Hand-over after the visit to the regional hospital group, hand therapy department.

They want a tabletop machine that slowly opens and closes the four fingers of a patient's left hand after surgery, with the patient passive (finger CPM). They run the machines themselves, move them between wards and repair them in their own workshop. With similar customers we expect 600 a year.

**The hand**
- Adult; knuckles about 23 mm apart, fingers up to 22 mm thick when swollen.
- Knuckles must bend through at least 75 degrees, and the middle joints must reach 70.
- Working torque is 2 N m at the drive's axis, at up to 3 degrees a second.
- The therapist sets the force. Whatever fails, the machine must never drive the hand with more than 3 N m.
- A clenching patient may load the mechanism to 4.5 N m; nothing may be damaged.
- The patient needs a stop within reach, and fingers must come free without tools or power.

**The arm**
- Forearm held, elbow supported. Each support normally carries 50 N, and 150 N when someone leans on it; the machine must not tip.
- Elbow support adjustable by 70 mm along the forearm and 90 mm in height.

**The place**
- Base no larger than 400 x 400 mm; mass no more than 12 kg.
- 220 V, 50 Hz, at most 60 W, on the hospital's standard C13 cords. IEC 60601-1 applies.
- Six hours' use a day, indoors, wiped with disinfectant between patients.
- Whatever touches the fingers must be exchangeable with hand tools, without opening the drive.

Our shop and suppliers are those of any medical equipment builder: casting, machining, printing, sheet metal, forging, plastics and rubber moulding, textiles, extrusion, wire forms, electronics, welding and all common finishes.

---

**What the hand asks for**

Two newton metres at 3 degrees a second is 0.1 W (2 × 0.052 rad/s), so power is no problem. The difficulty is following four different fingers and giving way when they resist. I take a drive stroke of 125 degrees, with a hard stop 5 degrees beyond each end. There and back takes 83 s, or 260 cycles in a six-hour day.

**Four knuckles with no common axis**

The knuckles lie on an arch, so no single shaft can pass through all four. I put the drive axis 27 mm below the index knuckle and 3 mm ahead of it. A rigid lever from there fails: on a straight index finger, with the band 69 mm from the knuckle, the distance from axis to band falls from 71 mm to 42 mm as the knuckle bends 90 degrees. The lever would drag the band 29 mm along the finger. Cables would follow, but they only pull.

I choose a springy chain over the back of each finger. Two rows of links, staggered by one 11.5 mm pitch, turn on stainless pins. The middle finger gets ten pivots and the others eight. Each pivot moves between 5 and 17 degrees, so eight give 96 degrees of change in curl. Two TPU buffers per pivot make the spring, estimated at 4 N m per radian and still to be tested.

The chain ends in an acetal clip that snaps into a shoe banded to the finger. Pinching the clip's ears frees it. The chain roots clamp by thumb screws on a 6 mm square bar, which rises and falls by 13 degrees with the knuckles and swings on a 37.5 mm crank.

**Turning the crank from behind the hand**

A housing that reached the drive axis would stand about 65 mm further forward, beside the fingers where the therapist works. A slim side arm carries the motion there instead. Two gears on its 88 mm centres would need an arm over 90 mm wide; three 44-tooth gears of module 1 fit in 52 mm. At 4.5 N m the tooth force is 4.5/0.022 = 205 N, or 85 MPa at the root (205/(6 × 1 × 0.4)), so unhardened C45 will do.

The index finger pulls far outside the arm. Closed, about 38 mm from the axis, it alone turns 4.5 N m into 118 N. On output bearings 13 mm apart that is 118 × 129/13 = 1.17 kN on the outer one, and the teeth add 0.1 kN. Size 6800, with a static rating of about 0.8 kN, would dent. Size 6901 carries 1.46 kN, and makes the arm 22 mm thick.

The motor is a bought 24 V planetary unit, 0.5 N m at 20 rpm, into a 40:1 worm reducer: half a turn a minute, or 3 degrees a second. With a worm efficiency of 0.3, 2 N m needs 2/(40 × 0.3) = 0.17 N m. A spur reducer would waste less but need a brake; the worm holds by itself.

**Giving way to the patient**

Motor current says little about the hand, because most of it goes into worm friction. So the reducer rides freely on its output shaft, and a load cell, its 85 mm torque arm, keeps it from turning. A stiff finger's 0.25 N m shows as 2.9 N. The therapist sets newtons on one finger, from 7 to 55. The processor multiplies them by the index band's distance from the axis at that crank angle, 71 mm open and 38 mm closed, and reverses the motor at that torque, or at 2.2 N m if that is less. On a closed hand 55 N still allows 2.1 N m.

That depends on electronics, so the worm wheel has no key. Disc springs press a friction lining on each end of its hub with about 450 N, and it slips at 2 × 0.35 × 450 N × 7.9 mm = 2.5 N m. The clutch also lets a hand push the crank back although the worm is locked. Cam and potentiometer sit on the shaft beyond the clutch, so a slip does not lose the crank's angle. At each day's first start the empty crank is pushed until it slips; the motor stays off if the load cell reads over 3 N m, or if no slip is seen.

**Holding an arm that may lean**

A trough under the forearm would lift the knuckles of a thick arm and lower those of a thin one. I hold the back of the forearm against a padded 6 mm aluminium plate, with straps below, so its thickness does not move the knuckles. The elbow rest takes up the difference: a 10 mm square slide, a 130 mm strut and a tilting pad.

With the strut at its lowest, 150 N on the pad's front edge gives 150 × 0.176 = 26.4 N m at the lower pivot. Plain friction discs would need about 10 kN of clamping (26.4/(0.2 × 0.0132)); a hand knob on M8 gives perhaps 1.2 kN. Face teeth in 6-degree steps lock the pivots instead. The 14 mm strut then sees 98 MPa, its welds 132 and the slide about 160, in stainless steel that yields at about 210. The welds of a 12 mm strut would see 194.

The base is 390 x 330 mm, a drawn steel tray over a 5 mm steel frame. With the rest right back, 150 N on the pad's rear edge acts 80 mm behind the rear feet: 12 N m, against 11.1 kg × 9.81 × 0.20 m = 22 N m. A base 50 mm shorter would tip, at 19.5 against 16. Four aluminium posts lift the housing, which keeps its two mouldings shallow.

**Processes for 600 machines**

The chains need 10,200 near links, 7,800 far links, 20,400 pins and 40,800 buffers a year. Links are moulded in glass-filled nylon, pins cold-headed and buffers moulded. Links are gated at their eyes, so that weld lines fall behind the bores and not in the wall that the pin pulls on. The ABS shells are moulded too, since bosses, seam lip and windows then come in one piece; they need draft and an even 3 mm wall. Shafts, gears, side arm and crank stay machined, and flat steel is laser-cut.

**Wiring, assembly and repair**

A bought medical 24 V, 40 W supply feeds one board. The patient's latching button opens a relay in the motor's supply, and so does a watchdog if processor or load cell falls silent. No wire crosses a moving joint of the hand or elbow mechanism.

The drive is built on a steel chassis, closed in its shells and bolted through the posts to the base. The elbow rest's guide and slide are already on the base by then. The chains, the forearm plate, and the rest's strut and pad follow. Four screws under the housing release its top. One set screw frees the bar with all four chains; the index chain also slides off the free end. A worn chain is changed whole, since its pins are pressed in.

**Check against the brief**

- Knuckles 23 mm apart: met, and the roots slide for other hands. A 22 mm finger: met for a single one, whose band still laps by 19 mm; several side by side need their roots spread.
- Knuckle bend, 75 degrees: estimated at 83 or more on limp fingers over the full stroke; to be tested. With all four in, the stroke ends some 15 degrees early, as the other knuckles reach 95. In proportion, that leaves the index about 83 × 110/125 = 73, a likely miss by 2; its chain's length or place must be reworked.
- Middle joint, 70 degrees: missed. I estimate 46 to 63 on limp fingers and less on stiff ones. Nothing ties the curl to the drive, so the share between the joints depends on the hand. The department must say whether this suffices or each chain shall get a wire that curls it.
- 2 N m and 3 degrees a second: met, with three times the motor torque needed.
- Force set by the therapist: not shown for every finger. A band nearer the axis than the index's gets more than the set newtons, so the other three distances must be worked out.
- Never more than 3 N m: to be tested. The clutch is set to slip at 2.5, but its grip after long standing is not known; the daily push is there to find one that sticks before a hand is in the machine. No finger has its own sensor. On a closed index finger, about 38 mm from the axis, 2.5 N m is 66 N, and if the electronics fail only the clutch limits it.
- 4.5 N m without damage: to be tested. The side arm's outer output bearing carries 1.17 + 0.1 = 1.27 kN, within its static rating of 1.46. The chain pivots are to be broken on first mouldings, once their stress is worked out: each stop bears on only about 2 x 2.3 mm of nylon, and may need bigger lugs.
- Release: met, by pinching the clips. Stop within reach: not shown. The button is drawn left of the housing on a lead of about 0.5 m, which must be made to reach the patient's free right hand.
- 150 N on the elbow rest: on the pad's rear edge, with the rest right back, it should stand, with 150 × 0.080 = 12 N m against 22, but mass and balance are estimates, so this is to be tested. On the front edge, with the strut lowest, the lower pivot gets 150 × 0.176 = 26.4 N m, which pivot, strut and welds are sized for.
- 150 N on the forearm plate: to be tested. The wrist strap overhangs the front stud by 56 mm. The plate lies between the feet, so leaning on it cannot tip the machine.
- Elbow adjustment: 80 mm along and 105 mm up, each met alone except on the lowest step, where the strut meets the slide's knob and leaves about 49 mm. The next step leaves about 74 mm, and from there up the rest still spans 130 × (sin 89° − sin 17°) = 92 mm. Together they are missed: that lift also carries the pad 130 × (cos 17° − cos 89°) = 122 mm back, and the slide makes up only 80. It needs a longer slide or an upright lift.
- Base: met, 390 x 330 mm. Mass: estimated at 11.1 kg, to be weighed.
- 60 W: met; 40 W at 80 % efficiency is 50 W. C13 cord: met, with a C14 inlet.
- IEC 60601-1 and six hours a day: to be tested, buffers and clutch linings first.
- Wiping: to be tested with the hospital's disinfectant, above all on the plastics, the hardened cross bar and the chains' narrow gaps. Straps and bands come off for washing.
- Exchange of finger parts: met with a hexagon key.

**The middle joint still falls short**

A wire that curls each chain is not in the model that follows. Its path past the pivots must be worked out if the department asks for it. The index chain and the elbow rest need rework too, as the check above says. The clutch's grip after long standing holds up the release until it is tested.

design.py (build123d, millimetres) builds the pieces and their assembly, and ends with product, the parts list, where each made piece names the folder of its shop programs. Its other words: bodies: what moves as one, the first standing still; joins: how the copies of a body hold; joints: a tree, each at 0 in the pose drawn; after: joints that move first; holds_by: the pair that keeps a setting, or hand, or load; stops: copies that meet at the end of a range; couples: gears, screws, belts and cables; followers: pushed along until they touch; springs: their two ends; cables: drawn only; order: each copy with the way it comes from, and how far; show: about six seconds of the product at work; comes_out: pulls right out; beside: lies by the product; in_place: wound, tied or threaded where it sits; carries: the load of its use; yearly: how many are made in a year; spec: the ratings, loads, sizes and flows of such a product; turn: leaves its place by turning; drives: what moves each axis; tools: tool points with their payload; unit: two parts of one bought reducer or screw. Part 1 of 3:

FILE: design.py
"""Tabletop finger CPM machine, set up for a left hand."""

import functools
import math

from build123d import *


EDGE = 0.5  # lead-in chamfer
CLEARANCE = {2: 2.4, 3: 3.4, 4: 4.5, 5: 5.5, 6: 6.6, 8: 9}  # ISO 273, medium
SINK = 2.24  # ISO 10642 head over thread diameter
LOW = (Align.CENTER, Align.CENTER, Align.MIN)
HIGH = (Align.CENTER, Align.CENTER, Align.MAX)

# Base
BASE_X, BASE_L, BASE_W, BASE_H, BASE_CORNER = -25, 390, 330, 26, 18  # its middle is set back, so that a lean on the elbow rest does not tip it
TRAY_T, TRAY_BEND = 1.5, 3
FRAME_L, FRAME_W, FRAME_T, FRAME_RAIL, FRAME_CORNER = 376, 316, 5, 24, 12
FOOT_D, FOOT_H, FOOT_WEB, FOOT_X, FOOT_Y = 32, 28, 7.5, 176, 146
BASE_TOP = FOOT_H + FRAME_T + TRAY_T
SPARE_HOLES, SPARE_D = [(60, -60), (87, -60)], 4
FEET = [(BASE_X + i * FOOT_X, j * FOOT_Y) for i in (-1, 1) for j in (-1, 1)]

# Posts
POST_D, POST_L, POST_SPIGOT, POST_THREAD = 20, 124, 14, 18
POST_X, POST_SPAN, MID_Y = (-75, 100), 64, 72
POSTS = [(x, MID_Y + j * POST_SPAN / 2) for x in POST_X for j in (-1, 1)]

# Housing
REAR_X, FRONT_X, HOUSING_W, WALL = -168, 143, 138, 3
FLOOR_Z, SEAM_Z = BASE_TOP + POST_L, 238
TOP_Z, TOP_SLOPE = 293, 14.5  # the sloping top, at x = 0
DRAFT, FRONT_DRAFT = 2, 3
NOSE_R, TAIL_R, CHIN_R, HEEL_R, SIDE_R = 48, 13, 12, 24, 11
PANEL_X, PANEL_W, PANEL_RISE, PANEL_FLANK = (-140, 72), 104, 3.5, 40
LIP_T, LIP_H, LIP_PLAY = 1.4, 3, 0.15
SCREEN_X, SCREEN_GLASS, SCREEN_BODY = 26, (56, 92, 1.5), (47, 84, 10)
LABEL_Y, LABEL_Z, LABEL = 78, 255, (29, 42, 0.3)
ROCKER_Y, ROCKER_Z, ROCKER_HOLE = 114, 209, (30, 22)
INLET_Y, INLET_Z, INLET_HOLE = 86, 186, (31, 27)  # IEC 60320 C14 with fuse drawer
SOCKET_Y, SOCKET_Z, SOCKET_D = 72, 205, 12
VENT, VENTS = (2.5, 26), [MID_Y + side * (22 + 6 * k) for side in (-1, 1) for k in range(4)]  # let out the supply's heat and the buzzer's sound
SEAT_H, SEAT_RIB = 2, 1.8  # rings on the floor that carry the chassis
ACCESS_D = 9  # the screws of the supply and the rubber mount come out through the floor
PILLAR_L = 65
REAR_PILLARS, FRONT_PILLARS = [(-128, 32), (-128, 112)], [(68, 78), (68, 112)]
PILLARS = REAR_PILLARS + FRONT_PILLARS

# Chassis, supply and board
CHASSIS_T, CHASSIS_BEND = 3, 3
CHASSIS_Z = FLOOR_Z + WALL + SEAT_H
DECK_Z = CHASSIS_Z + CHASSIS_T
CHASSIS_X, CHASSIS_Y, UPRIGHT_X, UPRIGHT_Y, UPRIGHT_TOP = (-138, 130), (24, 124), 0, 14, 267
CLINCH_HOLE, STANDOFF_HOLE, STANDOFF_L = 10.5, 4.2, 12
EARTH_AT = (118, 116)
SUPPLY_AT, SUPPLY, SUPPLY_HOLES = (5, 96), (104, 52, 31), 70
BOARD_AT, BOARD, BOARD_CORNER, BOARD_HOLES = (-87, 73), (68, 92, 1.6), 3, (59, 83)
BOARD_Z = CHASSIS_Z + STANDOFF_L
BOARD_SCREWS = [(i * BOARD_HOLES[0] / 2, j * BOARD_HOLES[1] / 2) for i in (-1, 1) for j in (-1, 1)]
SUPPLY_SCREWS = [(SUPPLY_AT[0] + i * SUPPLY_HOLES / 2, SUPPLY_AT[1]) for i in (-1, 1)]
PLUGS = {"supply": (28, 30), "limits": (28, 16), "angle": (28, 1), "motor": (13, -39), "encoder": (-3, -39), "stop": (-28, 26), "display": (-28, -22), "force": (-28, 4)}

# Drive axis and side arm
AXIS_X, AXIS_Z = 182, 268  # the patient's index knuckle is set 3 behind it and 27 over it
SPUR_M, SPUR_Z, SPUR_W, SPUR_BACKLASH = 1, 44, 6, 0.08
SPUR_GAP = SPUR_M * SPUR_Z
ARM_L = 2 * SPUR_GAP
ARM_ANGLE = math.degrees(math.asin((AXIS_Z - SEAM_Z) / ARM_L))  # the wheel shaft leaves the housing on its seam
WHEEL_X = AXIS_X - ARM_L * math.cos(math.radians(ARM_ANGLE))
ARM_R, ARM_Y, ARM_WALL, ARM_ROOM, ARM_EDGE = 26, 1, 7.5, 7, 1
ARM_T = ARM_WALL + ARM_ROOM
ROOM_D, ARM_THROAT = 47.4, 20
ARM_SCREWS = [(SPUR_GAP * i / 2, j * 21) for i in (1, 3) for j in (-1, 1)]
ARM_DOWELS = [(SPUR_GAP / 2, 15.5), (SPUR_GAP * 3 / 2, -15.5)]
FLEX, OVERRUN = (-10, 115), 5
STOP_R, STOP_PIN, STOP_PLAY, STOP_DEPTH = 16, 3, 0.2, 3
BEARINGS = {"6901": (12, 15.8, 24, 6)}  # bore, inner ring, outside, width
SEAT_PLAY, END_FLOAT = 0.02, 0.2  # inner rings are pressed on; outer rings slide in H7 seats, and each shaft floats so far endwise
JOURNAL_L, ARM_RELIEF, ARM_RELIEF_L = BEARINGS["6901"][3], 20, 0.5
ARM_SEAT, ARM_SEAT_L = BEARINGS["6901"][2] + SEAT_PLAY, JOURNAL_L + END_FLOAT / 2
PINION_SQUARE, CRANK_SQUARE, SQUARE_PLAY = 8, 8, 0.04

# Worm drive and sensors
RATIO, WORM_GAP, WORM_D, WHEEL_HUB, WHEEL_L, WHEEL_BORE = 40, 25, 12, 20, 50, 11  # hollow-shaft worm reducer, size 025
CASE_Y, CASE_L, CASE_W, CASE_DOWN, CASE_PCD, INPUT_AT = 28, 70, 42, 48, 55, 40
WHEEL_Y, WORM_Z = CASE_Y + CASE_W / 2, SEAM_Z - WORM_GAP
PILOT_D, PILOT_L, BELL_L, BELL_WEB, BELL_PITCH = 22, 2, 10, 5, 33
MOTOR_D, MOTOR_L, MOTOR_PCD, MOTOR_SHAFT = 36, 84, 30, (8, 24, 3)  # the shaft's diameter, length and flat
COLLAR_D, COLLAR_PCD, COLLAR_SPIGOT, COLLAR_PILOT, COLLAR_DOWEL = 44, 36, (29, 8), (30, 4), (3, 20)
SHAFT_D, SHAFT_FLAT, SHAFT_THREAD, SHAFT_PITCH = 12, 4.5, (8, 9.5), 1
LINING, CLUTCH_STEPS, CLUTCH_EDGE, CLUTCH_PLAY, CLUTCH_WEAR = (11.2, 19, 1), [(19, 2.4), (15.6, 0.6)], 0.2, 0.03, 0.5  # the lining's bore, outside and thickness
SPRING, SPRING_FITTED, SPRING_COUNT = (8.2, 15, 0.7), 0.9, 3  # disc springs, 1.1 high when free
CELL, CELL_AT, CELL_HOLES = (80, 12.7, 12.7), -10, (5, 20, 75)  # a beam load cell is the reducer's torque arm; its holes, from the front end
MOUNT_D, MOUNT_H, MOUNT_WASHER = 15, 10, (4.3, 9, 0.8)
MOUNT_AT = (WHEEL_X + CELL_AT - CELL_HOLES[2], WHEEL_Y)
SENSOR_GAP, SENSOR_T, SENSOR_PLATE = 25, 2, (50, 66)
SENSOR_Y = CASE_Y + CASE_W + SENSOR_GAP
CAM_R, CAM_LOBE_R, CAM_LOBE, CAM_T = 10, 14.5, 17, 7.5
SWITCH_R, SWITCH_AT, SWITCH_HOLES, SWITCH_T, SWITCH_TRIM = 28, 5, 9.5, 6.4, 1  # each switch is trimmed so far in and out in its slots
ROLLER_R, LEVER_AT, LEVER_SWING = 14.1, (19.7, 14), 12
POT_HOLES, POT_D, POT_FLANGE, POT_H, POT_ROTOR, POT_SHAFT, POT_PINS = 32, 22, 4, 8, 10, (6, 10.5, 1.5), (-4, 0, 4)

# Crank and cross bar
CRANK_LEAN = 12
CRANK_R, CRANK_HUB, CRANK_W, CRANK_TOP, CRANK_T, CRANK_GAP, CRANK_EDGE = 37.5, 11, 16, 8.5, 10, 1, 1
CRANK_Y = ARM_Y - ARM_T - ARM_WALL - CRANK_GAP  # on the hand's side of the arm, where it stays 38 mm and more from the housing
BAR, BAR_SLOPE, BAR_SEAT, BAR_RAMP, CROWN_R, BAR_TAIL = 6, 13, 4, 96.95, 15, 43

# Finger chains
PITCH, LINK_T, RIB_H, DISC_R, WAIST, SPINE = 11.5, 6, 4.5, 5.65, 3.9, 4.4
BOSS_D, BOSS_H, DISH_D, DISH_DEPTH, LINK_EDGE, LINK_SEAM = 6, 1.7, 9, 0.5, 0.8, (0.7, 0.4)  # the seam's radius and depth
PIN_HEAD, PIN_D, PIN_SHANK, PIN_RUN, PIN_GRIP, PIN_SEAT = (7, 1.3), 3.4, (2.9, 5.8), 3.6, 2.87, 6.3
EYE_MOUTH = (3.9, 1.2)  # each running bore is relieved so wide and deep, so that the pin bears below the hub's free rim
PIN_PLAY, LINK_PLAY = 0.3, 0.2  # endwise, set by the pin's shoulder; round the lugs
CURL_MIN, CURL_FREE, CURL_MAX = 5, 11, 17  # at each pivot: the stops, and where its buffers are at rest
HUB_R, LUG_FLANKS, LINK_HOLLOW = 3.5, (45, -40), (1.4, 1.8)
BLADE_IN, BUFFER_PRESS, BUFFER_H, BUFFER_WEB = 14, 2, 2, 0.6  # a lug's blade is so many degrees narrower on each side, and squeezes each pad so many at rest
BLADE_INSET = 1  # each flank of the blade is set back so far, parallel to itself, for a longer pad
FIRST_Y, FINGER_GAP = -132.5, 23
FINGERS = {"index": (8, 12, 14.5), "middle": (10, 10, 12.5), "ring": (8, 9, 13.5), "little": (8, 13, 13.5)}
ROOT_PIVOT, ROOT_DROOP = (15, -3), -8.5
ROOT_BACK, ROOT_FRONT, ROOT_BOTTOM, ROOT_TOP = -6, 5.5, -7, 8
WINDOW_W, WINDOW_H, INSERT, INSERT_AT = 6.2, 6.3, (3, 4, 4), 4.4  # the insert's bore, outside and length, and its top over the bar
TIP_L, TIP_KINK, TIP_R, CHEEK_R, CHEEK_T, TIP_POST, TIP_PILOT, TIP_LUG = 11.2, 20, 5, 4.5, 2.6, 4.6, 1.7, 6.3
CHEEK_Z = LINK_T + 0.1
CLIP_R, CLIP_T, CLIP_SPLAY, CLIP_LEG, CLIP_EAR, CLIP_LUG = 5.3, 1.6, 20, 14, 4.5, 4
TONGUE_W, NOTCH_AT = 3.4, 3  # the clip's tongue, and the floor of its notch from the post's axis
BARB_AT, BARB_H, BARB_RAMP, BARB_SLOPE, LUG_PLAY = 6, 0.95, 5.5, 25, 0.1  # the barb's face slopes the way that it springs out, so it catches with the clip just seated
SHOE_T, SHOE_BACK, SHOE_FRONT, SHOE_SKEW, HOOK_T = 1.6, -26, 21, 25, 1.8
CRADLE_T, CRADLE_PLAY, CRADLE_TOP, SHOE_EDGE, SHOE_CORNER = 1.3, 0.2, -2.9, 0.6, 2.4
BAND_W, BAND_T, BAND_AT, BAND_PLAY, FINGER_D = 13, 1, 0.7, 0.3, 17.5
MOULD_DRAFT = 0.7

# Forearm plate: its x runs toward the hand, and its top face is z = 0
PLATE_AT, PLATE_TILT, PLATE_T, PLATE_EDGE = (56, -98.5, 341), 9.5, 6, 1.5
PLATE_BACK, PLATE_STEP, PLATE_FRONT, PLATE_WIDE, PLATE_NARROW, PLATE_HOLLOW = -126, -57, 81, 92, 61, (5, 8)
HOLDER_T, HOLDER_BEND, EAR_ANGLE, EAR_L, SLOT_AT, SLOT_W, EAR_CORNER = 3, 8, 55, 25, 15, 11, 4
HOLDERS = {"forearm": (-26, 59, 42, 50), "wrist": (62, 46, 36, 38)}  # place, width, half span, slot length
STRAPS = {"forearm": (-26, 48, 84, 10), "wrist": (59, 30, 63, 6)}  # place, width, depth, lean of the sides
STRAP_T, STRAP_AT, BINDING_W, BINDING_T = 3, 14, 5, 1
PLATE_SCREWS = [(x, j * 12) for x, *_ in HOLDERS.values() for j in (-1, 1)]
BRACKET_T, BRACKET_BEND, BRACKET_X, BRACKET_Y, SPINE_W, SPINE_END = 5, 6, (5, 38), 46, 40, 8
BRACKET_KNEE, BRACKET_HEEL, BRACKET_DROP = 76, -25, 118  # under the forearm strap the leg spreads back to the studs
LINER_T, LINER_W, LINER_BACK, LINER_RAMP = 5, 44, -115, 22
STUD_X, STUD_D, STUD_THREAD = (26, 58), 14, 16

# Elbow rest
GUIDE_X, GUIDE_L, GUIDE_Y, GUIDE_W, GUIDE_H, GUIDE_BORE = -127, 118, -98.5, 30, 34, 18
GUIDE_HOLES, GUIDE_KNOB, KNOB_TILT = (20, 98), 19, 30
BUSH_L, BUSH_FLANGE, PISTON_L, END_RING_L, GUIDE_THREAD, SLIDE_THREAD = 28, 2, 6, 4, 13, 9
SLIDE, SLIDE_L, SLIDE_BEVEL, SLIDE_NECK = 10, 145, 5.8, 11
PIVOT_X, STRUT_L, STRUT_D, STRUT_ANGLE, PAD_TILT = -196, 130, 14, 65, 6
DISC_D, DISC_T, DISC_FLAT, NECK_L, NECK_W = 34, 16, 15, 5, 16
ROD_AT, WELD_BEVEL, TOOTH_GAP = 9, 2, 16  # strut and neck from the crests, their weld preparation, and the width left without teeth beside the weld
DISC_TEETH, TOOTH_ANGLE, CREST, FACE_D, TEETH_D, FACE_DEPTH = 60, 60, 0.3, 24, 29, 1.1  # Hirth serration on a raised ring
LIMIT_PIN, LIMIT_R, LIMIT_AT, LIMIT_SWING, LIMIT_DEPTH, LIMIT_SEAT = (5, 12), 8.5, 110, 80, 5.5, 7.5  # the strut locks from 11 to 89 degrees; each stop lies 1 degree beyond the last tooth
KNOB_PITCH = 1.25  # one turn of a pivot knob frees the teeth
PAD_L, PAD_FLAT, PAD_WING, PAD_ANGLE, PAD_T, PAD_CORNER, CUSHION_T = 96, 44, 20, 8, 3, 9, 3
CARRIER, PAD_HOLES = (90, 40, 3), [(i * 40, j * 14) for i in (-1, 1) for j in (-1, 1)]
KNOB_D, KNOB_H, KNOB_HUB = 36, 11, (18, 7)


def polar(r, angle, x=0.0, y=0.0):
    return x + r * math.cos(math.radians(angle)), y + r * math.sin(math.radians(angle))


def tan(angle):
    return math.tan(math.radians(angle))


def outline(*corners):
    """A face through corners (x, y) or (x, y, radius)."""
    with BuildSketch() as sketch:
        with BuildLine():
            Polyline(*[c[:2] for c in corners], close=True)
        make_face()
        for c in corners:
            if len(c) > 2:
                fillet(sketch.vertices().sort_by_distance((*c[:2], 0))[0], c[2])
    face = sketch.sketch.face()
    return face if face.normal_at().Z > 0 else -face


def chamfered(steps, edge, inside=False):
    """The (r, z) line along steps of (diameter, length), with a chamfer on every standing corner."""
    line, z, way = [], 0, -1 if inside else 1
    for i, (d, length) in enumerate(steps):
        for j, at, ahead in ((i - 1, z, 1), (i + 1, z + length, -1)):
            rise = way * (d - steps[j][0]) / 2 if 0 <= j < len(steps) else 2 * edge
            c = min(edge, rise / 2, length / 3) if rise > 0.4 else 0
            line += [(d / 2 - way * c, at), (d / 2, at + ahead * c)][::ahead] if c else [(d / 2, at)]
        z += length
    return line


def turned(steps, bores=None, edge=EDGE):
    """Half the section of a round piece along z."""
    length = sum(step[1] for step in steps)
    inner = chamfered(bores, edge, inside=True) if bores else [(0, 0), (0, length)]
    return Plane.XZ * outline(*chamfered(steps, edge), *inner[::-1])


def drilled(d, depth, *places):
    """Blind holes down the -z of each place."""
    for place in places:
        add(place * Solid.make_cylinder(d / 2, depth, Plane((0, 0, -depth))), mode=Mode.SUBTRACT)


def folds(path):
    """Legs and bends along a sheet's middle line of (y, z) ends and (y, z, middle radius) corners: (start, end, angle, radius)."""
    points = [Vector(p[:2]) for p in path]
    ways = [(b - a).normalized() for a, b in zip(points, points[1:])]
    angles = [0, *(math.degrees(math.atan2(a.cross(b).Z, a.dot(b))) for a, b in zip(ways, ways[1:])), 0]
    radii = [p[2] if len(p) > 2 else 0 for p in path]
    cuts = [r * tan(abs(a) / 2) for r, a in zip(radii, angles)]
    return [(points[i] + w * cuts[i], points[i + 1] - w * cuts[i + 1], angles[i + 1], radii[i + 1]) for i, w in enumerate(ways)]


def strip(path, t):
    """The section of a bent sheet, in the YZ plane."""
    legs, sides = folds(path), []
    for side in (t / 2, -t / 2):
        runs = [(a + (n := (b - a).normalized().rotate(Axis.Z, 90) * side), b + n) for a, b, *_ in legs]
        arcs = [Edge.make_tangent_arc(b, b - a, c) for (a, b), (c, _) in zip(runs, runs[1:])]
        sides.append((runs[0][0], runs[-1][1], [Edge.make_line(a, b) for a, b in runs] + arcs))
    ends = [Edge.make_line(sides[0][i], sides[1][i]) for i in (0, 1)]
    return Plane.YZ * Face(Wire(sides[0][2] + sides[1][2] + ends))


def beside(path, gap):
    """The path that runs so far to the right of one that only turns left."""
    points = [Vector(p[:2]) for p in path]
    rights = [(b - a).normalized().rotate(Axis.Z, -90) for a, b in zip(points, points[1:])]
    moved = [p + (a + b) * gap / (1 + a.dot(b)) for p, a, b in zip(points, [rights[0], *rights], [*rights, rights[-1]])]
    return [(p.X, p.Y, *(r + gap for r in old[2:])) for p, old in zip(moved, path)]


def flank(m, z, backlash):
    """(radius, half angle) of an involute tooth at its root circle, the foot of its flank, and its pitch and tip circles."""
    pitch, base = m * z / 2, m * z / 2 * math.cos(math.radians(20))
    involute = lambda r: math.degrees(math.tan(a := math.acos(min(base / r, 1))) - a)
    half = lambda r: math.degrees((math.pi * m - 2 * backlash) / 4 / pitch) + involute(pitch) - involute(r)
    return [(r, half(r)) for r in (pitch - 1.25 * m, max(base, pitch - m), pitch, pitch + m)]


def gear(m, z, backlash):
    """A spur wheel, with a tooth on +x."""
    f, edges = flank(m, z, backlash), []
    for angle in (360 * k / z for k in range(z)):
        up, down = ([polar(r, angle + way * half) for r, half in f] for way in (-1, 1))
        gap = [polar(f[0][0], a) for a in (angle + 180 / z, angle + 360 / z - f[0][1])]
        edges += [Edge.make_line(*up[:2]), Edge.make_three_point_arc(*up[1:]), Edge.make_line(up[3], down[3]),
                  Edge.make_three_point_arc(*down[:0:-1]), Edge.make_line(down[1], down[0]), Edge.make_three_point_arc(down[0], *gap)]
    return Face(Wire(edges))


def arc_slot(r, pin, middle, swing, x=0.0):
    """The groove in which a pin swings so many degrees about (x, 0)."""
    width = pin + STOP_PLAY
    swing -= math.degrees(STOP_PLAY / r)
    with BuildSketch() as sketch:
        SlotArc(Edge.make_three_point_arc(*(polar(r, middle + i * swing / 2, x) for i in (-1, 0, 1))), width)
    return sketch.sketch.face()


def pear(r0, r1, length):
    """Two circles and their tangents, along +x."""
    a = math.degrees(math.acos((r0 - r1) / length))
    p = [polar(r0, a), polar(r0, -a), polar(r1, -a, length), polar(r1, a, length)]
    return Face(Wire([Edge.make_three_point_arc(p[0], (-r0, 0), p[1]), Edge.make_line(p[1], p[2]),
                      Edge.make_three_point_arc(p[2], (length + r1, 0), p[3]), Edge.make_line(p[3], p[0])]))


def facing(x, y, z, turn=0.0):
    """A place whose z points across the hand, away from the housing."""
    return Pos(x, y, z) * Rot(90, 0, 0) * Rot(0, 0, turn)


def away(x, y, z, turn=0.0):
    """The same place turned over about its x."""
    return facing(x, y, z, turn) * OVER


def ahead(x, y, z, way=1):
    """A place whose z points along the forearm."""
    return Pos(x, y, z) * Rot(0, 90 * way, 0)


OVER = Rot(180, 0, 0)


# ---------------------------------------------------------------- Base and posts

GUIDE_SCREWS = [(GUIDE_X + x, GUIDE_Y) for x in GUIDE_HOLES]


def tray_body(inset, depth):
    with BuildPart() as body:
        with BuildSketch(Plane((BASE_X, 0, -inset))):
            RectangleRounded(BASE_L - 2 * inset, BASE_W - 2 * inset, BASE_CORNER - inset)
        extrude(amount=inset - depth)
        fillet(body.edges().group_by(Axis.Z)[-1], TRAY_BEND + TRAY_T - inset)
    return body.part


def make_base_tray():
    with BuildPart() as tray:
        add(tray_body(0, BASE_H))
        add(tray_body(TRAY_T, BASE_H), mode=Mode.SUBTRACT)
        with Locations(*POSTS):
            Hole(CLEARANCE[8] / 2)
        with Locations(*GUIDE_SCREWS):
            Hole(CLEARANCE[6] / 2)
        with Locations(*SPARE_HOLES):
            Hole(SPARE_D / 2)
    return tray.part


def make_base_frame():
    """Stiffens the tray under the posts and the guide, and takes the feet."""
    x0, y0, rail = FRAME_L / 2 - FRAME_RAIL, FRAME_W / 2 - FRAME_RAIL, FRAME_RAIL / 2
    bays = [(BASE_X - x0, POST_X[0] - rail), (POST_X[0] + rail, POST_X[1] - rail), (POST_X[1] + rail, BASE_X + x0)]
    with BuildPart() as frame:
        with BuildSketch():
            with Locations((BASE_X, 0)):
                RectangleRounded(FRAME_L, FRAME_W, FRAME_CORNER)
            for left, right in bays:
                for near, far in ((-y0, GUIDE_Y - rail), (GUIDE_Y + rail, y0)):
                    with Locations(((left + right) / 2, (near + far) / 2)):
                        RectangleRounded(right - left, far - near, 8, mode=Mode.SUBTRACT)
        extrude(amount=FRAME_T)
        for spots, d in ((POSTS, CLEARANCE[8]), (GUIDE_SCREWS, CLEARANCE[6]), (FEET, 4)):
            with Locations(*spots):
                Hole(d / 2)
    return frame.part


POST_STEPS = [(POST_D, POST_L), (POST_SPIGOT, WALL + SEAT_H), (6.2, 2), (8, 7)]


def make_post():
    with BuildPart() as post:
        revolve(turned(POST_STEPS), Axis.Z)
        drilled(8, POST_THREAD, OVER)
    return post.part


# ---------------------------------------------------------------- Housing

PANEL = Pos(0, MID_Y, TOP_Z) * Rot(0, -TOP_SLOPE, 0)
SCREEN = PANEL * Pos((SCREEN_X + PANEL_RISE * tan(TOP_SLOPE)) / math.cos(math.radians(TOP_SLOPE)), 0, PANEL_RISE)
BOSSES = [(x, y, DECK_Z + count * PILLAR_L) for count, spots in ((1, REAR_PILLARS), (2, FRONT_PILLARS)) for x, y in spots]
NOTCHES = [(WHEEL_X, COLLAR_D + 1), *((x, STUD_D + 1) for x in STUD_X)]


def on_wall(x, y, z, lean, way=1):
    """A place on an end wall that leans in from the seam; its z points out and its x down (way 1) or up (-1)."""
    return Pos(x - way * abs(z - SEAM_Z) * tan(lean), y, z) * Rot(0, way * (90 + math.copysign(lean, SEAM_Z - z)), 0)


ROCKER = on_wall(FRONT_X, ROCKER_Y, ROCKER_Z, FRONT_DRAFT)
INLET = on_wall(FRONT_X, INLET_Y, INLET_Z, FRONT_DRAFT)
SOCKET = on_wall(REAR_X, SOCKET_Y, SOCKET_Z, DRAFT, -1)


@functools.cache
def shell_body(way, inset):
    """The housing above (way 1) or below (-1) its seam, with the skin moved in by inset."""
    rear, front, half, past = REAR_X + inset, FRONT_X - inset, HOUSING_W / 2 - inset, 20
    leans = tan(DRAFT), tan(DRAFT if way > 0 else FRONT_DRAFT)
    slope = tan(TOP_SLOPE) if way > 0 else 0
    height = TOP_Z - SEAM_Z - inset * math.hypot(1, slope) if way > 0 else SEAM_Z - FLOOR_Z - inset
    rises = (height + slope * rear) / (1 - slope * leans[0]), (height + slope * front) / (1 + slope * leans[1])
    radii = (TAIL_R, NOSE_R) if way > 0 else (HEEL_R, CHIN_R)
    level = lambda rise: SEAM_Z + way * rise
    with BuildPart() as body:
        extrude(Plane.XZ.offset(-MID_Y) * outline((rear - past * leans[0], level(-past)), (front + past * leans[1], level(-past)),
                                                  (front - rises[1] * leans[1], level(rises[1]), radii[1] - inset),
                                                  (rear + rises[0] * leans[0], level(rises[0]), radii[0] - inset)), HOUSING_W, both=True)
        flanks = [(MID_Y + side * (half - rise * leans[0]), level(rise)) for side, rise in ((-1, -past), (1, -past), (1, 100), (-1, 100))]
        extrude(Plane.YZ * outline(*flanks), 200, both=True, mode=Mode.INTERSECT)
        rims = [e for e in body.edges() if abs(e.center().Y - MID_Y) > half / 2 and abs(e.center().Z - level(-past)) > 0.1]
        fillet(rims, SIDE_R - inset)
        split(bisect_by=Plane.XY.offset(SEAM_Z), keep=Keep.TOP if way > 0 else Keep.BOTTOM)
        if way > 0:
            shift = inset * tan(45 - PANEL_FLANK / 2)
            with BuildSketch(Plane(PANEL).offset(PANEL_RISE - inset)) as top:
                with Locations((sum(PANEL_X) / 2, 0)):
                    RectangleRounded(PANEL_X[1] - PANEL_X[0] - 2 * shift, PANEL_W - 2 * shift, 5 - shift)
            sink = PANEL_RISE + 1
            with BuildSketch(Plane(PANEL).offset(PANEL_RISE - inset - sink)):
                spread = sink * tan(PANEL_FLANK) - shift
                with Locations((sum(PANEL_X) / 2, 0)):
                    RectangleRounded(PANEL_X[1] - PANEL_X[0] + 2 * spread, PANEL_W + 2 * spread, 5 + spread)
            loft()
    return body.part


def seam_line(inset, z):
    with BuildSketch(Plane.XY.offset(z)) as sketch:
        with Locations(((REAR_X + FRONT_X) / 2, MID_Y)):
            RectangleRounded(FRONT_X - REAR_X - 2 * inset, HOUSING_W - 2 * inset, SIDE_R - inset)
    return sketch.sketch


def notches(way, reach=12):
    """Where the arm collar and the bracket studs pass the near wall, open toward the other shell."""
    with BuildPart() as tools:
        with BuildSketch(Plane.XZ.offset(reach - (MID_Y - HOUSING_W / 2) - 2 * WALL)):
            for x, d in NOTCHES:
                with Locations((x, SEAM_Z - way * 5)):
                    SlotCenterToCenter(10, d, rotation=90)
        extrude(amount=-reach)
    return tools.part


def screen_opening():
    """The seat for the display's glass and the window under it, both open along z."""
    with BuildPart() as tool:
        for (length, width, _), depth, play in ((SCREEN_GLASS, SCREEN_GLASS[2], 0.8), (SCREEN_BODY, 2 * WALL, 3.5)):
            with BuildSketch(Plane(SCREEN * Pos(-play / 4 - (depth > WALL), 0, -depth))):
                RectangleRounded(length + play, width + 0.6, 2)
            extrude(amount=12, dir=(0, 0, 1))
    return tool.part


def make_upper_shell():
    with BuildPart() as shell:
        add(shell_body(1, 0))
        add(shell_body(1, WALL), mode=Mode.SUBTRACT)
        extrude(seam_line(WALL - LIP_T - LIP_PLAY, SEAM_Z), LIP_H + LIP_PLAY, mode=Mode.SUBTRACT)
        for x, y, tip in BOSSES:  # for the inserts
            with Locations((x, y, tip)):
                Cone(4.3, 4.6, TOP_Z + x * tan(TOP_SLOPE) - tip + 1.5, align=LOW)
                Cylinder(2.5, 8, align=LOW, mode=Mode.SUBTRACT)
                Cone(2.4, 2.1, TOP_Z + x * tan(TOP_SLOPE) - tip - 1, align=LOW, mode=Mode.SUBTRACT)
        add(notches(1), mode=Mode.SUBTRACT)
        add(screen_opening(), mode=Mode.SUBTRACT)
    return shell.part


def front_windows(reach=10):
    with BuildPart() as tools:
        with BuildSketch(Plane.YZ.offset(FRONT_X - 10)):
            for y, z, (high, wide) in ((ROCKER_Y, ROCKER_Z, ROCKER_HOLE), (INLET_Y, INLET_Z, INLET_HOLE)):
                with Locations((y, z + 0.1)):
                    RectangleRounded(wide + 0.3, high + 0.5, 0.5)
        extrude(amount=reach)
    return tools.part


def rear_windows(reach=10):
    with BuildPart() as tool:
        with BuildSketch(Plane.YZ.offset(REAR_X + 8)):
            with Locations((SOCKET_Y, SOCKET_Z)):
                Circle(SOCKET_D / 2 + 0.25)
            with Locations(*[(y, SOCKET_Z) for y in VENTS]):
                SlotOverall(VENT[1], VENT[0], rotation=90)
        extrude(amount=-reach)
    return tool.part


def make_lower_shell():
    with BuildPart() as shell:
        add(shell_body(-1, 0))
        extrude(seam_line(WALL - LIP_T, SEAM_Z), LIP_H)
        add(shell_body(-1, WALL), mode=Mode.SUBTRACT)
        extrude(seam_line(WALL - 0.1, SEAM_Z), LIP_H, mode=Mode.SUBTRACT)
        for spots, d in ((POSTS, POST_SPIGOT + 0.4), (PILLARS, CLEARANCE[4])):
            with Locations(*[(x, y, FLOOR_Z + WALL) for x, y in spots]):
                Cylinder(d / 2 + SEAT_RIB, SEAT_H, align=LOW)
                Cylinder(d / 2, 2 * (WALL + SEAT_H), mode=Mode.SUBTRACT)
        drilled(ACCESS_D, WALL, *(Pos(x, y, FLOOR_Z + WALL) for x, y in [*SUPPLY_SCREWS, MOUNT_AT]))
        add([notches(-1), front_windows(), rear_windows()], mode=Mode.SUBTRACT)
    return shell.part


def make_rating_plate():
    with BuildPart() as label:
        with BuildSketch():
            RectangleRounded(LABEL[0], LABEL[1], 1.5)
        extrude(amount=LABEL[2])
    return label.part


CHASSIS_PATH = [(UPRIGHT_Y + CHASSIS_T / 2, UPRIGHT_TOP), (UPRIGHT_Y + CHASSIS_T / 2, CHASSIS_Z + CHASSIS_T / 2, CHASSIS_BEND + CHASSIS_T / 2), (CHASSIS_Y[1], CHASSIS_Z + CHASSIS_T / 2)]
STANDOFFS = [(BOARD_AT[0] + x, BOARD_AT[1] + y) for x, y in BOARD_SCREWS]
ARM = facing(WHEEL_X, ARM_Y, SEAM_Z, ARM_ANGLE)
ON_UPRIGHT = ARM * Pos(0, 0, ARM_Y - UPRIGHT_Y)
COLLAR_HOLES, COLLAR_PIN = [polar(COLLAR_PCD / 2, 45 + 90 * k) for k in range(4)], (COLLAR_PCD / 2, 0)
DOWEL_FIT = 3.03  # a sliding fit on a 3 mm dowel


def make_chassis():
    (x0, x1), (y0, y1) = CHASSIS_X, CHASSIS_Y
    with BuildPart() as chassis:
        extrude(Pos(x0, 0, 0) * strip(CHASSIS_PATH, CHASSIS_T), x1 - x0, dir=(1, 0, 0))
        extrude(outline((x0, y0, 5), (UPRIGHT_X, y0, 2), (UPRIGHT_X, 0), (x1, 0), (x1, y1, 8), (x0, y1, 5)), UPRIGHT_TOP, mode=Mode.INTERSECT)
        fillet(chassis.edges().filter_by(Axis.Y).group_by(Axis.Z)[-1], 10)
        for spots, d in ((POSTS, CLINCH_HOLE), ([*PILLARS, MOUNT_AT], CLEARANCE[4]), (STANDOFFS, STANDOFF_HOLE), (SUPPLY_SCREWS, CLEARANCE[3]), ([EARTH_AT], 4)):
            drilled(d, CHASSIS_T, *(Pos(x, y, DECK_Z) for x, y in spots))
        for spots, d in (([(0, 0)], COLLAR_SPIGOT[0] + 0.2), (COLLAR_HOLES, 3), ([COLLAR_PIN], DOWEL_FIT)):
            drilled(d, CHASSIS_T, *(ON_UPRIGHT * Pos(x, y) for x, y in spots))
        drilled(CLEARANCE[6], CHASSIS_T, *(facing(x, UPRIGHT_Y, SEAM_Z) for x in STUD_X))
    return chassis.part


def make_main_board():
    with BuildPart() as board:
        with BuildSketch():
            RectangleRounded(BOARD[0], BOARD[1], BOARD_CORNER)
            with Locations(*BOARD_SCREWS):
                Circle(1.6, mode=Mode.SUBTRACT)
        extrude(amount=BOARD[2])
    return board.part


# ---------------------------------------------------------------- Worm drive
# The reducer rides on the wheel shaft, and only the load cell keeps it from turning, so the cell reads the crank's torque with no gear
# friction between but the spur gears'. On its 85 mm arm a stiff finger's 0.25 N m is 2.9 N, 3% of its range, and 4.5 N m is 53 N.
# The worm wheel has no key: it drives the shaft through a slip clutch, a lining on each end of its hub. Three disc springs press them with about
# 450 N; at a friction of 0.35 on a radius of 7.9 mm they slip at 2.5 N m. The nut is set to that by the load cell, and then locked and sealed.
# Cam and potentiometer sit on the shaft, so they keep the crank's angle after a slip.

BELL_SCREWS = [polar(MOTOR_PCD / 2, 90 * k) for k in range(4)]
BELL_HOLES = [(i * BELL_PITCH / 2, j * BELL_PITCH / 2) for i in (-1, 1) for j in (-1, 1)]
BELL_PILOT = PILOT_D + 0.04


def make_motor_bell():
    """Joins the gearmotor to the reducer, and takes the pilot of each; z points to the motor."""
    with BuildPart() as bell:
        Box(CASE_W, CASE_W, BELL_L, align=LOW)
        Hole(BELL_PILOT / 2)
        chamfer(bell.edges().filter_by(GeomType.CIRCLE), 0.3)
        drilled(CLEARANCE[4], BELL_L, *(Pos(x, y, BELL_L) for x, y in BELL_HOLES))
        drilled(CLEARANCE[3], BELL_L, *(Pos(x, y, BELL_L) for x, y in BELL_SCREWS))
        drilled(6, BELL_L - BELL_WEB, *(Pos(x, y, 0) * OVER for x, y in BELL_SCREWS))
    return bell.part


BEARING_W = BEARINGS["6901"][3]
SHAFT_Y = ARM_Y - ARM_WALL - ARM_ROOM / 2 - SPUR_W / 2 + 0.2  # the pinion's end
NEAR_BEARING_Y, FAR_BEARING_Y = ARM_Y - COLLAR_PILOT[1] + END_FLOAT / 2, UPRIGHT_Y
CLUTCH_L = WHEEL_L + 2 * (LINING[2] + sum(step[1] for step in CLUTCH_STEPS))  # over both plates
SHAFT_STEPS = [(SHAFT_D, NEAR_BEARING_Y + BEARING_W - SHAFT_Y), (15, FAR_BEARING_Y - NEAR_BEARING_Y - BEARING_W), (SHAFT_D, BEARING_W - CLUTCH_WEAR),
               (WHEEL_BORE, CLUTCH_L), SHAFT_THREAD, (POT_SHAFT[0], CAM_T + POT_SHAFT[1])]
SHAFT_L, SHAFT_FLAT_L = sum(step[1] for step in SHAFT_STEPS), CLUTCH_L + CLUTCH_WEAR
WHEEL_AT, SQUARE_L, POT_FLAT_L, END_THREAD = WHEEL_Y - SHAFT_Y, SPUR_W - 0.2, POT_SHAFT[1] - 1, 10


def outside_square(size, z0, z1):
    """What is milled away to leave a square between two heights."""
    with BuildPart() as tool:
        with BuildSketch(Plane.XY.offset(z0)):
            Circle(size)
            Rectangle(size, size, mode=Mode.SUBTRACT)
        extrude(amount=z1 - z0)
    return tool.part


def make_wheel_shaft():
    """Both flats point the way the crank does; some teeth either way keep the potentiometer on its track."""
    with BuildPart() as shaft:
        revolve(turned(SHAFT_STEPS), Axis.Z)
        add(outside_square(PINION_SQUARE, 0, SQUARE_L), mode=Mode.SUBTRACT)
        with Locations((SHAFT_FLAT, 0, WHEEL_AT)):
            Box(WHEEL_BORE, WHEEL_BORE, SHAFT_FLAT_L, align=(Align.MIN, Align.CENTER, Align.CENTER), mode=Mode.SUBTRACT)
        with Locations((POT_SHAFT[2], 0, SHAFT_L)):
            Box(POT_SHAFT[0], POT_SHAFT[0], POT_FLAT_L, align=(Align.MIN, Align.CENTER, Align.MAX), mode=Mode.SUBTRACT)
        drilled(4, END_THREAD, OVER)
    return shaft.part


def make_clutch_plate():
    """Slides on the shaft's flat; z = 0 is the friction face, and the boss bears on the bearing's inner ring or takes the springs."""
    with BuildPart() as plate:
        revolve(turned(CLUTCH_STEPS, edge=CLUTCH_EDGE), Axis.Z)
        add(d_shaft(WHEEL_BORE, CLUTCH_L, SHAFT_FLAT, CLUTCH_PLAY), mode=Mode.SUBTRACT)
    return plate.part


def make_clutch_lining():
    bore, outside, thickness = LINING
    with BuildPart() as lining:
        Cylinder(outside / 2, thickness, align=LOW)
        Hole(bore / 2)
    return lining.part


CAM_BORE, CAM_SCREW = POT_SHAFT[0] + 0.03, CAM_R + 1


def cam_outline():
    """The lobe lies opposite the set screw."""
    ramp = CAM_LOBE + math.degrees(math.acos(CAM_R / CAM_LOBE_R))
    p = [polar(CAM_LOBE_R, 180 - CAM_LOBE), polar(CAM_LOBE_R, 180 + CAM_LOBE), polar(CAM_R, 180 + ramp), polar(CAM_R, 180 - ramp)]
    return Face(Wire([Edge.make_three_point_arc(p[0], (-CAM_LOBE_R, 0), p[1]), Edge.make_line(p[1], p[2]),
                      Edge.make_three_point_arc(p[2], (CAM_R, 0), p[3]), Edge.make_line(p[3], p[0])]))


def make_limit_cam():
    """Turns freely on the shaft until it is set, with the crank at half travel, so it takes up what the mesh of the spur gears leaves."""
    with BuildPart() as cam:
        extrude(cam_outline(), CAM_T)
        Hole(CAM_BORE / 2)
        chamfer([e for e in cam.edges().filter_by(GeomType.CIRCLE) if e.is_closed], 0.3)
        drilled(4, CAM_SCREW, ahead(CAM_SCREW, 0, CAM_T / 2))
    return cam.part


SWITCH_SCREWS = [(i * SWITCH_HOLES / 2 - SWITCH_AT, j * SWITCH_R) for j in (1, -1) for i in (-1, 1)]
POT_SCREWS = [(i * POT_HOLES / 2, 0) for i in (-1, 1)]
SPACERS = [polar(CASE_PCD / 2, angle) for angle in (-45, 45)]


def make_sensor_plate():
    """Each switch is set in its slots to open 2 degrees past the working range; 1 mm there is 4 degrees. The lobe lifts a roller 2.8 mm."""
    with BuildPart() as plate:
        with BuildSketch():
            with Locations((2, 0)):
                RectangleRounded(*SENSOR_PLATE, 5)
            with Locations(*SWITCH_SCREWS):
                SlotCenterToCenter(2 * SWITCH_TRIM, CLEARANCE[2], rotation=90, mode=Mode.SUBTRACT)
        extrude(amount=SENSOR_T)
        for spots, d in (([(0, 0)], POT_ROTOR + 1), (SPACERS, CLEARANCE[4]), (POT_SCREWS, 3)):
            with Locations(*spots):
                Hole(d / 2)
    return plate.part


COLLAR_STEPS = [COLLAR_SPIGOT, (COLLAR_D, UPRIGHT_Y - ARM_Y), (COLLAR_PILOT[0] - 0.04, COLLAR_PILOT[1])]
COLLAR_SEAT = (BEARINGS["6901"][2] + SEAT_PLAY, FAR_BEARING_Y - NEAR_BEARING_Y + BEARING_W + END_FLOAT)
COLLAR_BORES = [(ARM_THROAT, sum(step[1] for step in COLLAR_STEPS) - COLLAR_SEAT[1]), COLLAR_SEAT]


def make_arm_collar():
    """Carries the side arm, and both bearings of the wheel shaft in one bore."""
    with BuildPart() as collar:
        revolve(turned(COLLAR_STEPS, COLLAR_BORES, 0.4), Axis.Z)
        for spots, d in ((COLLAR_HOLES, CLEARANCE[3]), ([COLLAR_PIN], COLLAR_DOWEL[0])):
            with Locations(*spots):
                Hole(d / 2)
    return collar.part


# ---------------------------------------------------------------- Side arm, crank and bar
# The gear rooms are packed with 8 g of lithium grease, NLGI 2, before the cover goes on. The bearings' seals keep it from the hand and the clutch.

COVER_DOWEL, DOWEL_DEPTH = (DOWEL_FIT, 3.5), 5
ARM_AXES = [(k * SPUR_GAP, 0) for k in range(3)]
CRANK_TURN = 90 + CRANK_LEAN - ARM_ANGLE  # the crank's direction, seen in the side arm
STOP_MIDDLE, STOP_SWING = CRANK_TURN - sum(FLEX) / 2, FLEX[1] - FLEX[0] + 2 * OVERRUN


def arm_outline():
    with BuildSketch() as sketch:
        with Locations((SPUR_GAP, 0)):
            SlotCenterToCenter(ARM_L, 2 * ARM_R)
    return sketch.sketch.face()


def make_arm_body():
    floor = [Pos(x, y, ARM_WALL) for x, y in ARM_AXES]
    with BuildPart() as arm:
        extrude(arm_outline(), ARM_T)
        drilled(ROOM_D, ARM_ROOM, *(Pos(x, y, ARM_T) for x, y in ARM_AXES))
        drilled(ARM_THROAT, ARM_WALL, floor[0])
        drilled(*COLLAR_PILOT, OVER)
        drilled(ARM_SEAT, ARM_SEAT_L, *floor[1:])
        chamfer([e for e in arm.edges().filter_by(GeomType.CIRCLE) if e.is_closed and (e.arc_center.Z < 0.1 or e.arc_center.X > 1 and e.arc_center.Z > ARM_WALL - 0.1)], 0.3)
        drilled(ARM_RELIEF, ARM_SEAT_L + ARM_RELIEF_L, *floor[1:])
        drilled(DOWEL_FIT, COLLAR_PILOT[1], Pos(*COLLAR_PIN) * OVER)
        with Locations(*[(x, y, ARM_WALL) for x, y in COLLAR_HOLES]):
            CounterSinkHole(CLEARANCE[3] / 2, 3 * SINK / 2, ARM_WALL, 90)
        drilled(3, 8, *(Pos(x, y, ARM_T) for x, y in ARM_SCREWS))
        drilled(3, DOWEL_DEPTH, *(Pos(x, y, ARM_T) for x, y in ARM_DOWELS))
    return arm.part


def make_arm_cover():
    inner = [Pos(x, y, 0) * OVER for x, y in ARM_AXES]
    with BuildPart() as cover:
        extrude(arm_outline(), ARM_WALL)
        fillet(cover.edges().group_by(Axis.Z)[-1], ARM_EDGE)
        drilled(ARM_SEAT, ARM_SEAT_L, *inner[1:])
        chamfer([e for e in cover.edges().group_by(Axis.Z)[0] if e.is_closed], 0.3)
        drilled(ARM_RELIEF, ARM_SEAT_L + ARM_RELIEF_L, inner[1])
        drilled(ARM_RELIEF, ARM_WALL, inner[2])
        drilled(ARM_RELIEF, STOP_DEPTH + 0.5, inner[0])
        extrude(arc_slot(STOP_R, STOP_PIN, STOP_MIDDLE, STOP_SWING, ARM_L), STOP_DEPTH, dir=(0, 0, 1), mode=Mode.SUBTRACT)
        drilled(*COVER_DOWEL, *(Pos(x, y, 0) * OVER for x, y in ARM_DOWELS))
        with Locations(*[(x, y, ARM_WALL) for x, y in ARM_SCREWS]):
            CounterSinkHole(CLEARANCE[3] / 2, 3 * SINK / 2, ARM_WALL, 90)
    return cover.part


SPUR_D = SPUR_M * (SPUR_Z + 2)
GEAR_SEAT = [(15, (ARM_ROOM - SPUR_W) / 2), (SPUR_D, SPUR_W), (15, (ARM_ROOM - SPUR_W) / 2), (12, JOURNAL_L)]
IDLER_STEPS = [(12, JOURNAL_L), *GEAR_SEAT]
OUTPUT_STUB = ARM_WALL + CRANK_GAP + CRANK_T - 0.2
OUTPUT_STEPS = [(12, OUTPUT_STUB), *GEAR_SEAT]


def make_pinion():
    with BuildPart() as pinion:
        extrude(gear(SPUR_M, SPUR_Z, SPUR_BACKLASH), SPUR_W)
        Box(PINION_SQUARE + SQUARE_PLAY, PINION_SQUARE + SQUARE_PLAY, SPUR_W, align=LOW, mode=Mode.SUBTRACT)
    return pinion.part


def gear_on_shaft(steps):
    with BuildPart() as shaft:
        revolve(turned([(min(d, 20), length) for d, length in steps], edge=0.2), Axis.Z)
        extrude(Pos(0, 0, steps[0][1] + steps[1][1]) * gear(SPUR_M, SPUR_Z, SPUR_BACKLASH), SPUR_W)
        with Locations((0, 0, steps[0][1] + steps[1][1])):
            Cylinder(11, SPUR_W, align=LOW)
    return shaft.part


def make_idler_gear():
    with BuildPart() as idler:
        add(gear_on_shaft(IDLER_STEPS))
    return idler.part


def make_output_gear():
    with BuildPart() as output:
        add(gear_on_shaft(OUTPUT_STEPS))
        add(outside_square(CRANK_SQUARE, 0, CRANK_T - 0.2), mode=Mode.SUBTRACT)
        drilled(4, END_THREAD, OVER)
        with Locations((STOP_R, 0)):
            Hole(1.5)
    return output.part


def crank_outline():
    with BuildSketch() as sketch:
        Circle(CRANK_HUB)
        add(outline((0, -CRANK_W / 2), (CRANK_R + CRANK_TOP, -CRANK_W / 2, 3), (CRANK_R + CRANK_TOP, CRANK_W / 2, 3), (0, CRANK_W / 2)))
        fillet([v for v in sketch.vertices() if 1 < v.X < CRANK_HUB], 8)
    return sketch.sketch.face()


BAR_HOLE = Pos(CRANK_R, 0, CRANK_T / 2) * Rot(0, BAR_SLOPE, 0)  # its z runs along the cross bar
BAR_SCREW = BAR_HOLE * ahead(BAR / 2, 0, 1)


def make_crank():
    with BuildPart() as crank:
        extrude(crank_outline(), CRANK_T)
        chamfer(crank.edges().group_by(Axis.Z)[0] + crank.edges().group_by(Axis.Z)[-1], CRANK_EDGE)
        for place, size in ((Pos(), CRANK_SQUARE), (BAR_HOLE, BAR)):
            with Locations(place):
                Box(size + SQUARE_PLAY, size + SQUARE_PLAY, 2 * CRANK_T, mode=Mode.SUBTRACT)
        drilled(4, CRANK_TOP, BAR_SCREW * Pos(0, 0, CRANK_TOP - 1))
    return crank.part

def make_cross_bar():
    """Rises and falls like the row of the knuckles; z runs up the ramp from the crank, and x points away from the drive axis."""
    with BuildPart() as bar:
        with BuildLine(Plane.XZ) as path:
            ramp = Line((0, 0), (0, BAR_RAMP))
            crown = JernArc(ramp @ 1, ramp % 1, CROWN_R, 2 * BAR_SLOPE)
            Line(crown @ 1, crown @ 1 + (crown % 1) * BAR_TAIL)
        with BuildSketch():
            Rectangle(BAR, BAR)
        sweep(path=path.wire())
        chamfer(bar.faces().sort_by(Axis.Z)[-1].edges(), 0.3)
    return bar.part


# ---------------------------------------------------------------- Finger chains
# A chain is a curved spring of two rows of links, staggered by one pitch. At each pivot a lug of each link reaches into the other, on opposite sides
# of the pin. Their blades squeeze two buffers, 4 N m a radian together; from 0.42 N m both feet lie on their stops, and pass the moment on as a couple.
# The clip is keyed to the tip and the shoe beds on the clip, so the chain sets the middle phalanx's angle as well as its place, and turns the middle
# joint with a moment of its own. Over the stroke a limp index finger (49 mm to its middle joint, 20 more to the band) goes from 8 to 91 degrees at
# the knuckle and from 0 to 60 at the middle joint. If that joint resists with 0.25 N m, the knuckle goes from 0 to 98 and the joint from 8 to 46.
# The other knuckles reach 95 some 15 degrees sooner; the therapist ends the stroke there.

LUG_H, LUG_R, BLADE_R = RIB_H - LINK_PLAY, HUB_R + LINK_PLAY, HUB_R + BUFFER_WEB + LINK_PLAY / 2
STOP_H = LUG_H - BUFFER_H
BLADE_FLANKS = (LUG_FLANKS[0] - BLADE_IN, LUG_FLANKS[1] + BLADE_IN)
TURNED = Rot(0, 180, 0)  # a link's front end, as its rear one


def sector(top, bottom, start, inset=0.0):
    """What lies between two angles round a pivot, beyond the radius start, with both flanks set back by inset."""
    apex = polar(inset / math.sin(math.radians(top - bottom) / 2), (top + bottom) / 2)
    with BuildSketch() as sketch:
        add(Pos(*apex) * outline((0, 0), polar(DISC_R + 2, bottom), (DISC_R + 4, 0), polar(DISC_R + 2, top)))
        Circle(start, mode=Mode.SUBTRACT)
    return sketch.sketch.face()


def front_room():
    """Cut from the rib for the next link's lug: the upper flank stops the chain as it straightens, and the lower one as it curls."""
    return sector(LUG_FLANKS[0] - CURL_MIN, LUG_FLANKS[1] - CURL_MAX, HUB_R)


def make_chain_buffer():
    """Polyurethane, 58 Shore D: two pads, on a web that the blade shuts in against the hub."""
    with BuildPart() as buffer:
        with BuildSketch():
            add(front_room())
            Circle(DISC_R - 0.1, mode=Mode.INTERSECT)
            add(sector(BLADE_FLANKS[0] - CURL_FREE - BUFFER_PRESS, BLADE_FLANKS[1] - CURL_FREE + BUFFER_PRESS, HUB_R + BUFFER_WEB, BLADE_INSET), mode=Mode.SUBTRACT)
        extrude(amount=BUFFER_H)
    return buffer.part


def drafted(face, z0, z1):
    """The wall that stands on a face at z0, and thins with the mould's draft toward z1."""
    with BuildPart() as wall:
        extrude(Pos(0, 0, z0) * face, z1 - z0, dir=(0, 0, 1))
        draft([f for f in wall.faces() if abs(f.normal_at().Z) < 0.5], Plane((0, 0, z0), z_dir=(0, 0, z1 - z0)), MOULD_DRAFT)
    return wall.part


def lug_outline(length, start, flanks, double, inset=0.0):
    """A wedge that points at a pivot, and keeps the radius start clear of it; if double, it points at the next pivot too."""
    with BuildSketch() as sketch:
        add(sector(*flanks, start, inset))
        add(outline((0, 0.1 - WAIST), (length, 0.1 - WAIST), (length, SPINE - 0.1), (0, SPINE - 0.1)), mode=Mode.INTERSECT)
        if double:
            mirror(about=Plane.YZ.offset(length))
    return sketch.sketch.face()


def lug(length, way, place=Pos(), double=False):
    """Reaches into the other row: a wide foot that meets the stops, and on it a blade that lies between a buffer's pads."""
    return [drafted(place * lug_outline(length, LUG_R, LUG_FLANKS, double), 0, way * STOP_H),
            drafted(place * lug_outline(length - 0.1 * (not double), BLADE_R, BLADE_FLANKS, double, BLADE_INSET), way * STOP_H, way * LUG_H)]


def link_outline():
    with BuildSketch() as sketch:
        with Locations((0, 0), (PITCH, 0)):
            Circle(DISC_R)
        add(outline((0, -WAIST), (PITCH, -WAIST), (PITCH, SPINE), (0, SPINE)))
    return sketch.sketch.face()


def link_blank(way):
    """A plate on the outside, a rib between the two hubs, and on the rib a lug for both pivots."""
    with BuildSketch() as hollow:
        with Locations((PITCH / 2, (SPINE - WAIST) / 2)):
            RectangleRounded(*LINK_HOLLOW, 0.6)
    with BuildSketch() as rib:
        add(link_outline())
        add([TURNED * front_room(), Pos(PITCH, 0) * front_room()], mode=Mode.SUBTRACT)
    with BuildPart() as link:
        extrude(Pos(0, 0, way * RIB_H) * link_outline(), LINK_T - RIB_H, dir=(0, 0, way))
        fillet(link.edges().group_by(Axis.Z)[-1 if way > 0 else 0], LINK_EDGE)
        add([drafted(rib.sketch, way * RIB_H, 0), *lug(PITCH / 2, -way, double=True)])
        add(drafted(hollow.sketch, -way * LUG_H, way * RIB_H), mode=Mode.SUBTRACT)
    return link.part


def make_near_link():
    with BuildPart() as link:
        add(link_blank(1))
        with Locations((0, 0, LINK_T), (PITCH, 0, LINK_T)):
            Cone(BOSS_D / 2 - 0.2, DISH_D / 2, DISH_DEPTH, align=HIGH, mode=Mode.SUBTRACT)
        with Locations((0, 0, RIB_H), (PITCH, 0, RIB_H)):
            Cylinder(BOSS_D / 2, LINK_T + BOSS_H - RIB_H, align=LOW)
        fillet(link.edges().group_by(Axis.Z)[-1], LINK_EDGE)
        with Locations((PITCH / 2, 0, LINK_T + LINK_SEAM[0] - LINK_SEAM[1])):
            Cylinder(LINK_SEAM[0], 2 * DISC_R, rotation=(90, 0, 0), mode=Mode.SUBTRACT)
        drilled(PIN_GRIP, PIN_SEAT, OVER, Pos(PITCH, 0, 0) * OVER)
    return link.part


def make_far_link():
    with BuildPart() as link:
        add(link_blank(-1))
        with Locations((0, 0), (PITCH, 0)):
            Hole(PIN_RUN / 2)
        drilled(*EYE_MOUTH, Pos(), Pos(PITCH, 0))
        chamfer([e for e in link.edges().group_by(Axis.Z)[0] if e.is_closed], 0.3)
    return link.part


PIN_STEPS = [PIN_HEAD, (PIN_D, LINK_T + PIN_PLAY), PIN_SHANK]
KNURL_L, PIN_EDGE = 4.4, 0.3


def pin_line():
    """Chamfered at head and tip; the shoulder stays square."""
    line, shoulder = chamfered(PIN_STEPS, PIN_EDGE), PIN_HEAD[1] + PIN_STEPS[1][1]
    return [*line[:5], (PIN_D / 2, shoulder), (PIN_SHANK[0] / 2, shoulder), *line[-2:]]


def make_chain_pin():
    """Pressed cold into the near link up to its shoulder. The knurl, 3.1 over its crests, passes the far link's bore with 0.25 mm a side to spare."""
    with BuildPart() as pin:
        revolve(Plane.XZ * outline((0, 0), *pin_line(), (0, pin_line()[-1][1])), Axis.Z)
    return pin.part


FIRST_PIVOT = Pos(*ROOT_PIVOT) * Rot(0, 0, -ROOT_DROOP)
BEHIND_PIVOT = FIRST_PIVOT * TURNED


def root_screw(slope):
    """Where the thumb screw meets the cross bar, square to it; z points to the knob."""
    return Rot(-slope, 0, 0) * away(0, BAR / 2, 5 * tan(slope))


def root_window(slope):
    """Where the cross bar passes. The screw presses the bar on the whole of its flat floor, which has the bar's slope.
    Its far and near halves meet on the diagonal, and each widens toward its own mouth with the mould's draft."""
    floor, roof = ([(y / math.cos(math.radians(slope)) + z * tan(slope), z) for z in (-LINK_T, LINK_T)] for y in (-BAR / 2, WINDOW_H - BAR / 2))
    far, near = (floor, roof) if slope > 0 else (roof, floor)
    halves = []
    for way, corners in ((1, [*far, near[0]]), (-1, [*near, far[1]])):
        with BuildPart() as half:
            extrude(Plane.YZ * outline(*corners), WINDOW_W / 2, both=True)
            draft(half.faces().filter_by(Axis.X), Plane((0, 0, way * LINK_T), z_dir=(0, 0, way)), MOULD_DRAFT)
        halves.append(half.part)
    return halves


def root_hollow():
    return drafted(outline((5, -5, 0.6), (7.5, -5.5, 0.6), (7.5, 0.5, 0.6), (10, 2, 0.6), (5, 6, 0.6)), -LINK_T, LINK_T - 3)  # evens out the wall


def root_blank(slope):
    """The first link of the far row; the origin is the middle of the cross bar."""
    px, py = ROOT_PIVOT
    block = outline((ROOT_BACK, ROOT_BOTTOM, 2), (ROOT_FRONT - 1, ROOT_BOTTOM), (px - 5, ROOT_BOTTOM - 1.3), (px - 2, ROOT_BOTTOM - 1.3), (px, py), (px - 2, py + DISC_R - 0.5), (ROOT_FRONT, ROOT_TOP, 3), (ROOT_BACK, ROOT_TOP, 2))
    with BuildSketch() as plate:
        add(block)
        with Locations(ROOT_PIVOT):
            Circle(DISC_R)
    with BuildSketch() as far:
        add(plate.sketch)
        add(FIRST_PIVOT * front_room(), mode=Mode.SUBTRACT)
    with BuildSketch() as near:
        add(block)
        with Locations(ROOT_PIVOT):
            Circle(DISC_R + 0.3, mode=Mode.SUBTRACT)
    with BuildPart() as root:
        extrude(Pos(0, 0, -RIB_H) * plate.sketch, RIB_H - LINK_T)
        add([drafted(far.sketch, -RIB_H, 0), drafted(near.sketch, -RIB_H, LINK_T), *lug(DISC_R + 1, 1, BEHIND_PIVOT)])
        add([*root_window(slope), root_hollow()], mode=Mode.SUBTRACT)
        drilled(PIN_RUN, LINK_T, Pos(px, py, 0))
        drilled(*EYE_MOUTH, Pos(px, py, 0))
    return root.part


def chain_root(slope):
    with BuildPart() as root:
        add(root_blank(slope))
        drilled(INSERT[1], ROOT_TOP, root_screw(slope) * Pos(0, 0, ROOT_TOP - 1))
    return root.part


def make_chain_root():
    return chain_root(BAR_SLOPE)


def make_index_root():
    """Sits beyond the bar's crown."""
    return chain_root(-BAR_SLOPE)


TIP_SCREW = Rot(0, 0, -TIP_KINK) * Pos(TIP_L, 0, 0)
TIP_HOLLOW, TIP_HOLLOW_AT = (3.5, 3), Rot(0, 0, -TIP_KINK) * Pos(TIP_L / 2 + 0.3, 0, -LINK_T)  # evens out the wall


def notch(width, start=NOTCH_AT):
    """Runs out along +x from the tip's post, for the clip's tongue."""
    return outline((start, -width / 2, 0.4), (CLIP_R + 0.6, -width / 2), (CLIP_R + 0.6, width / 2), (start, width / 2, 0.4))
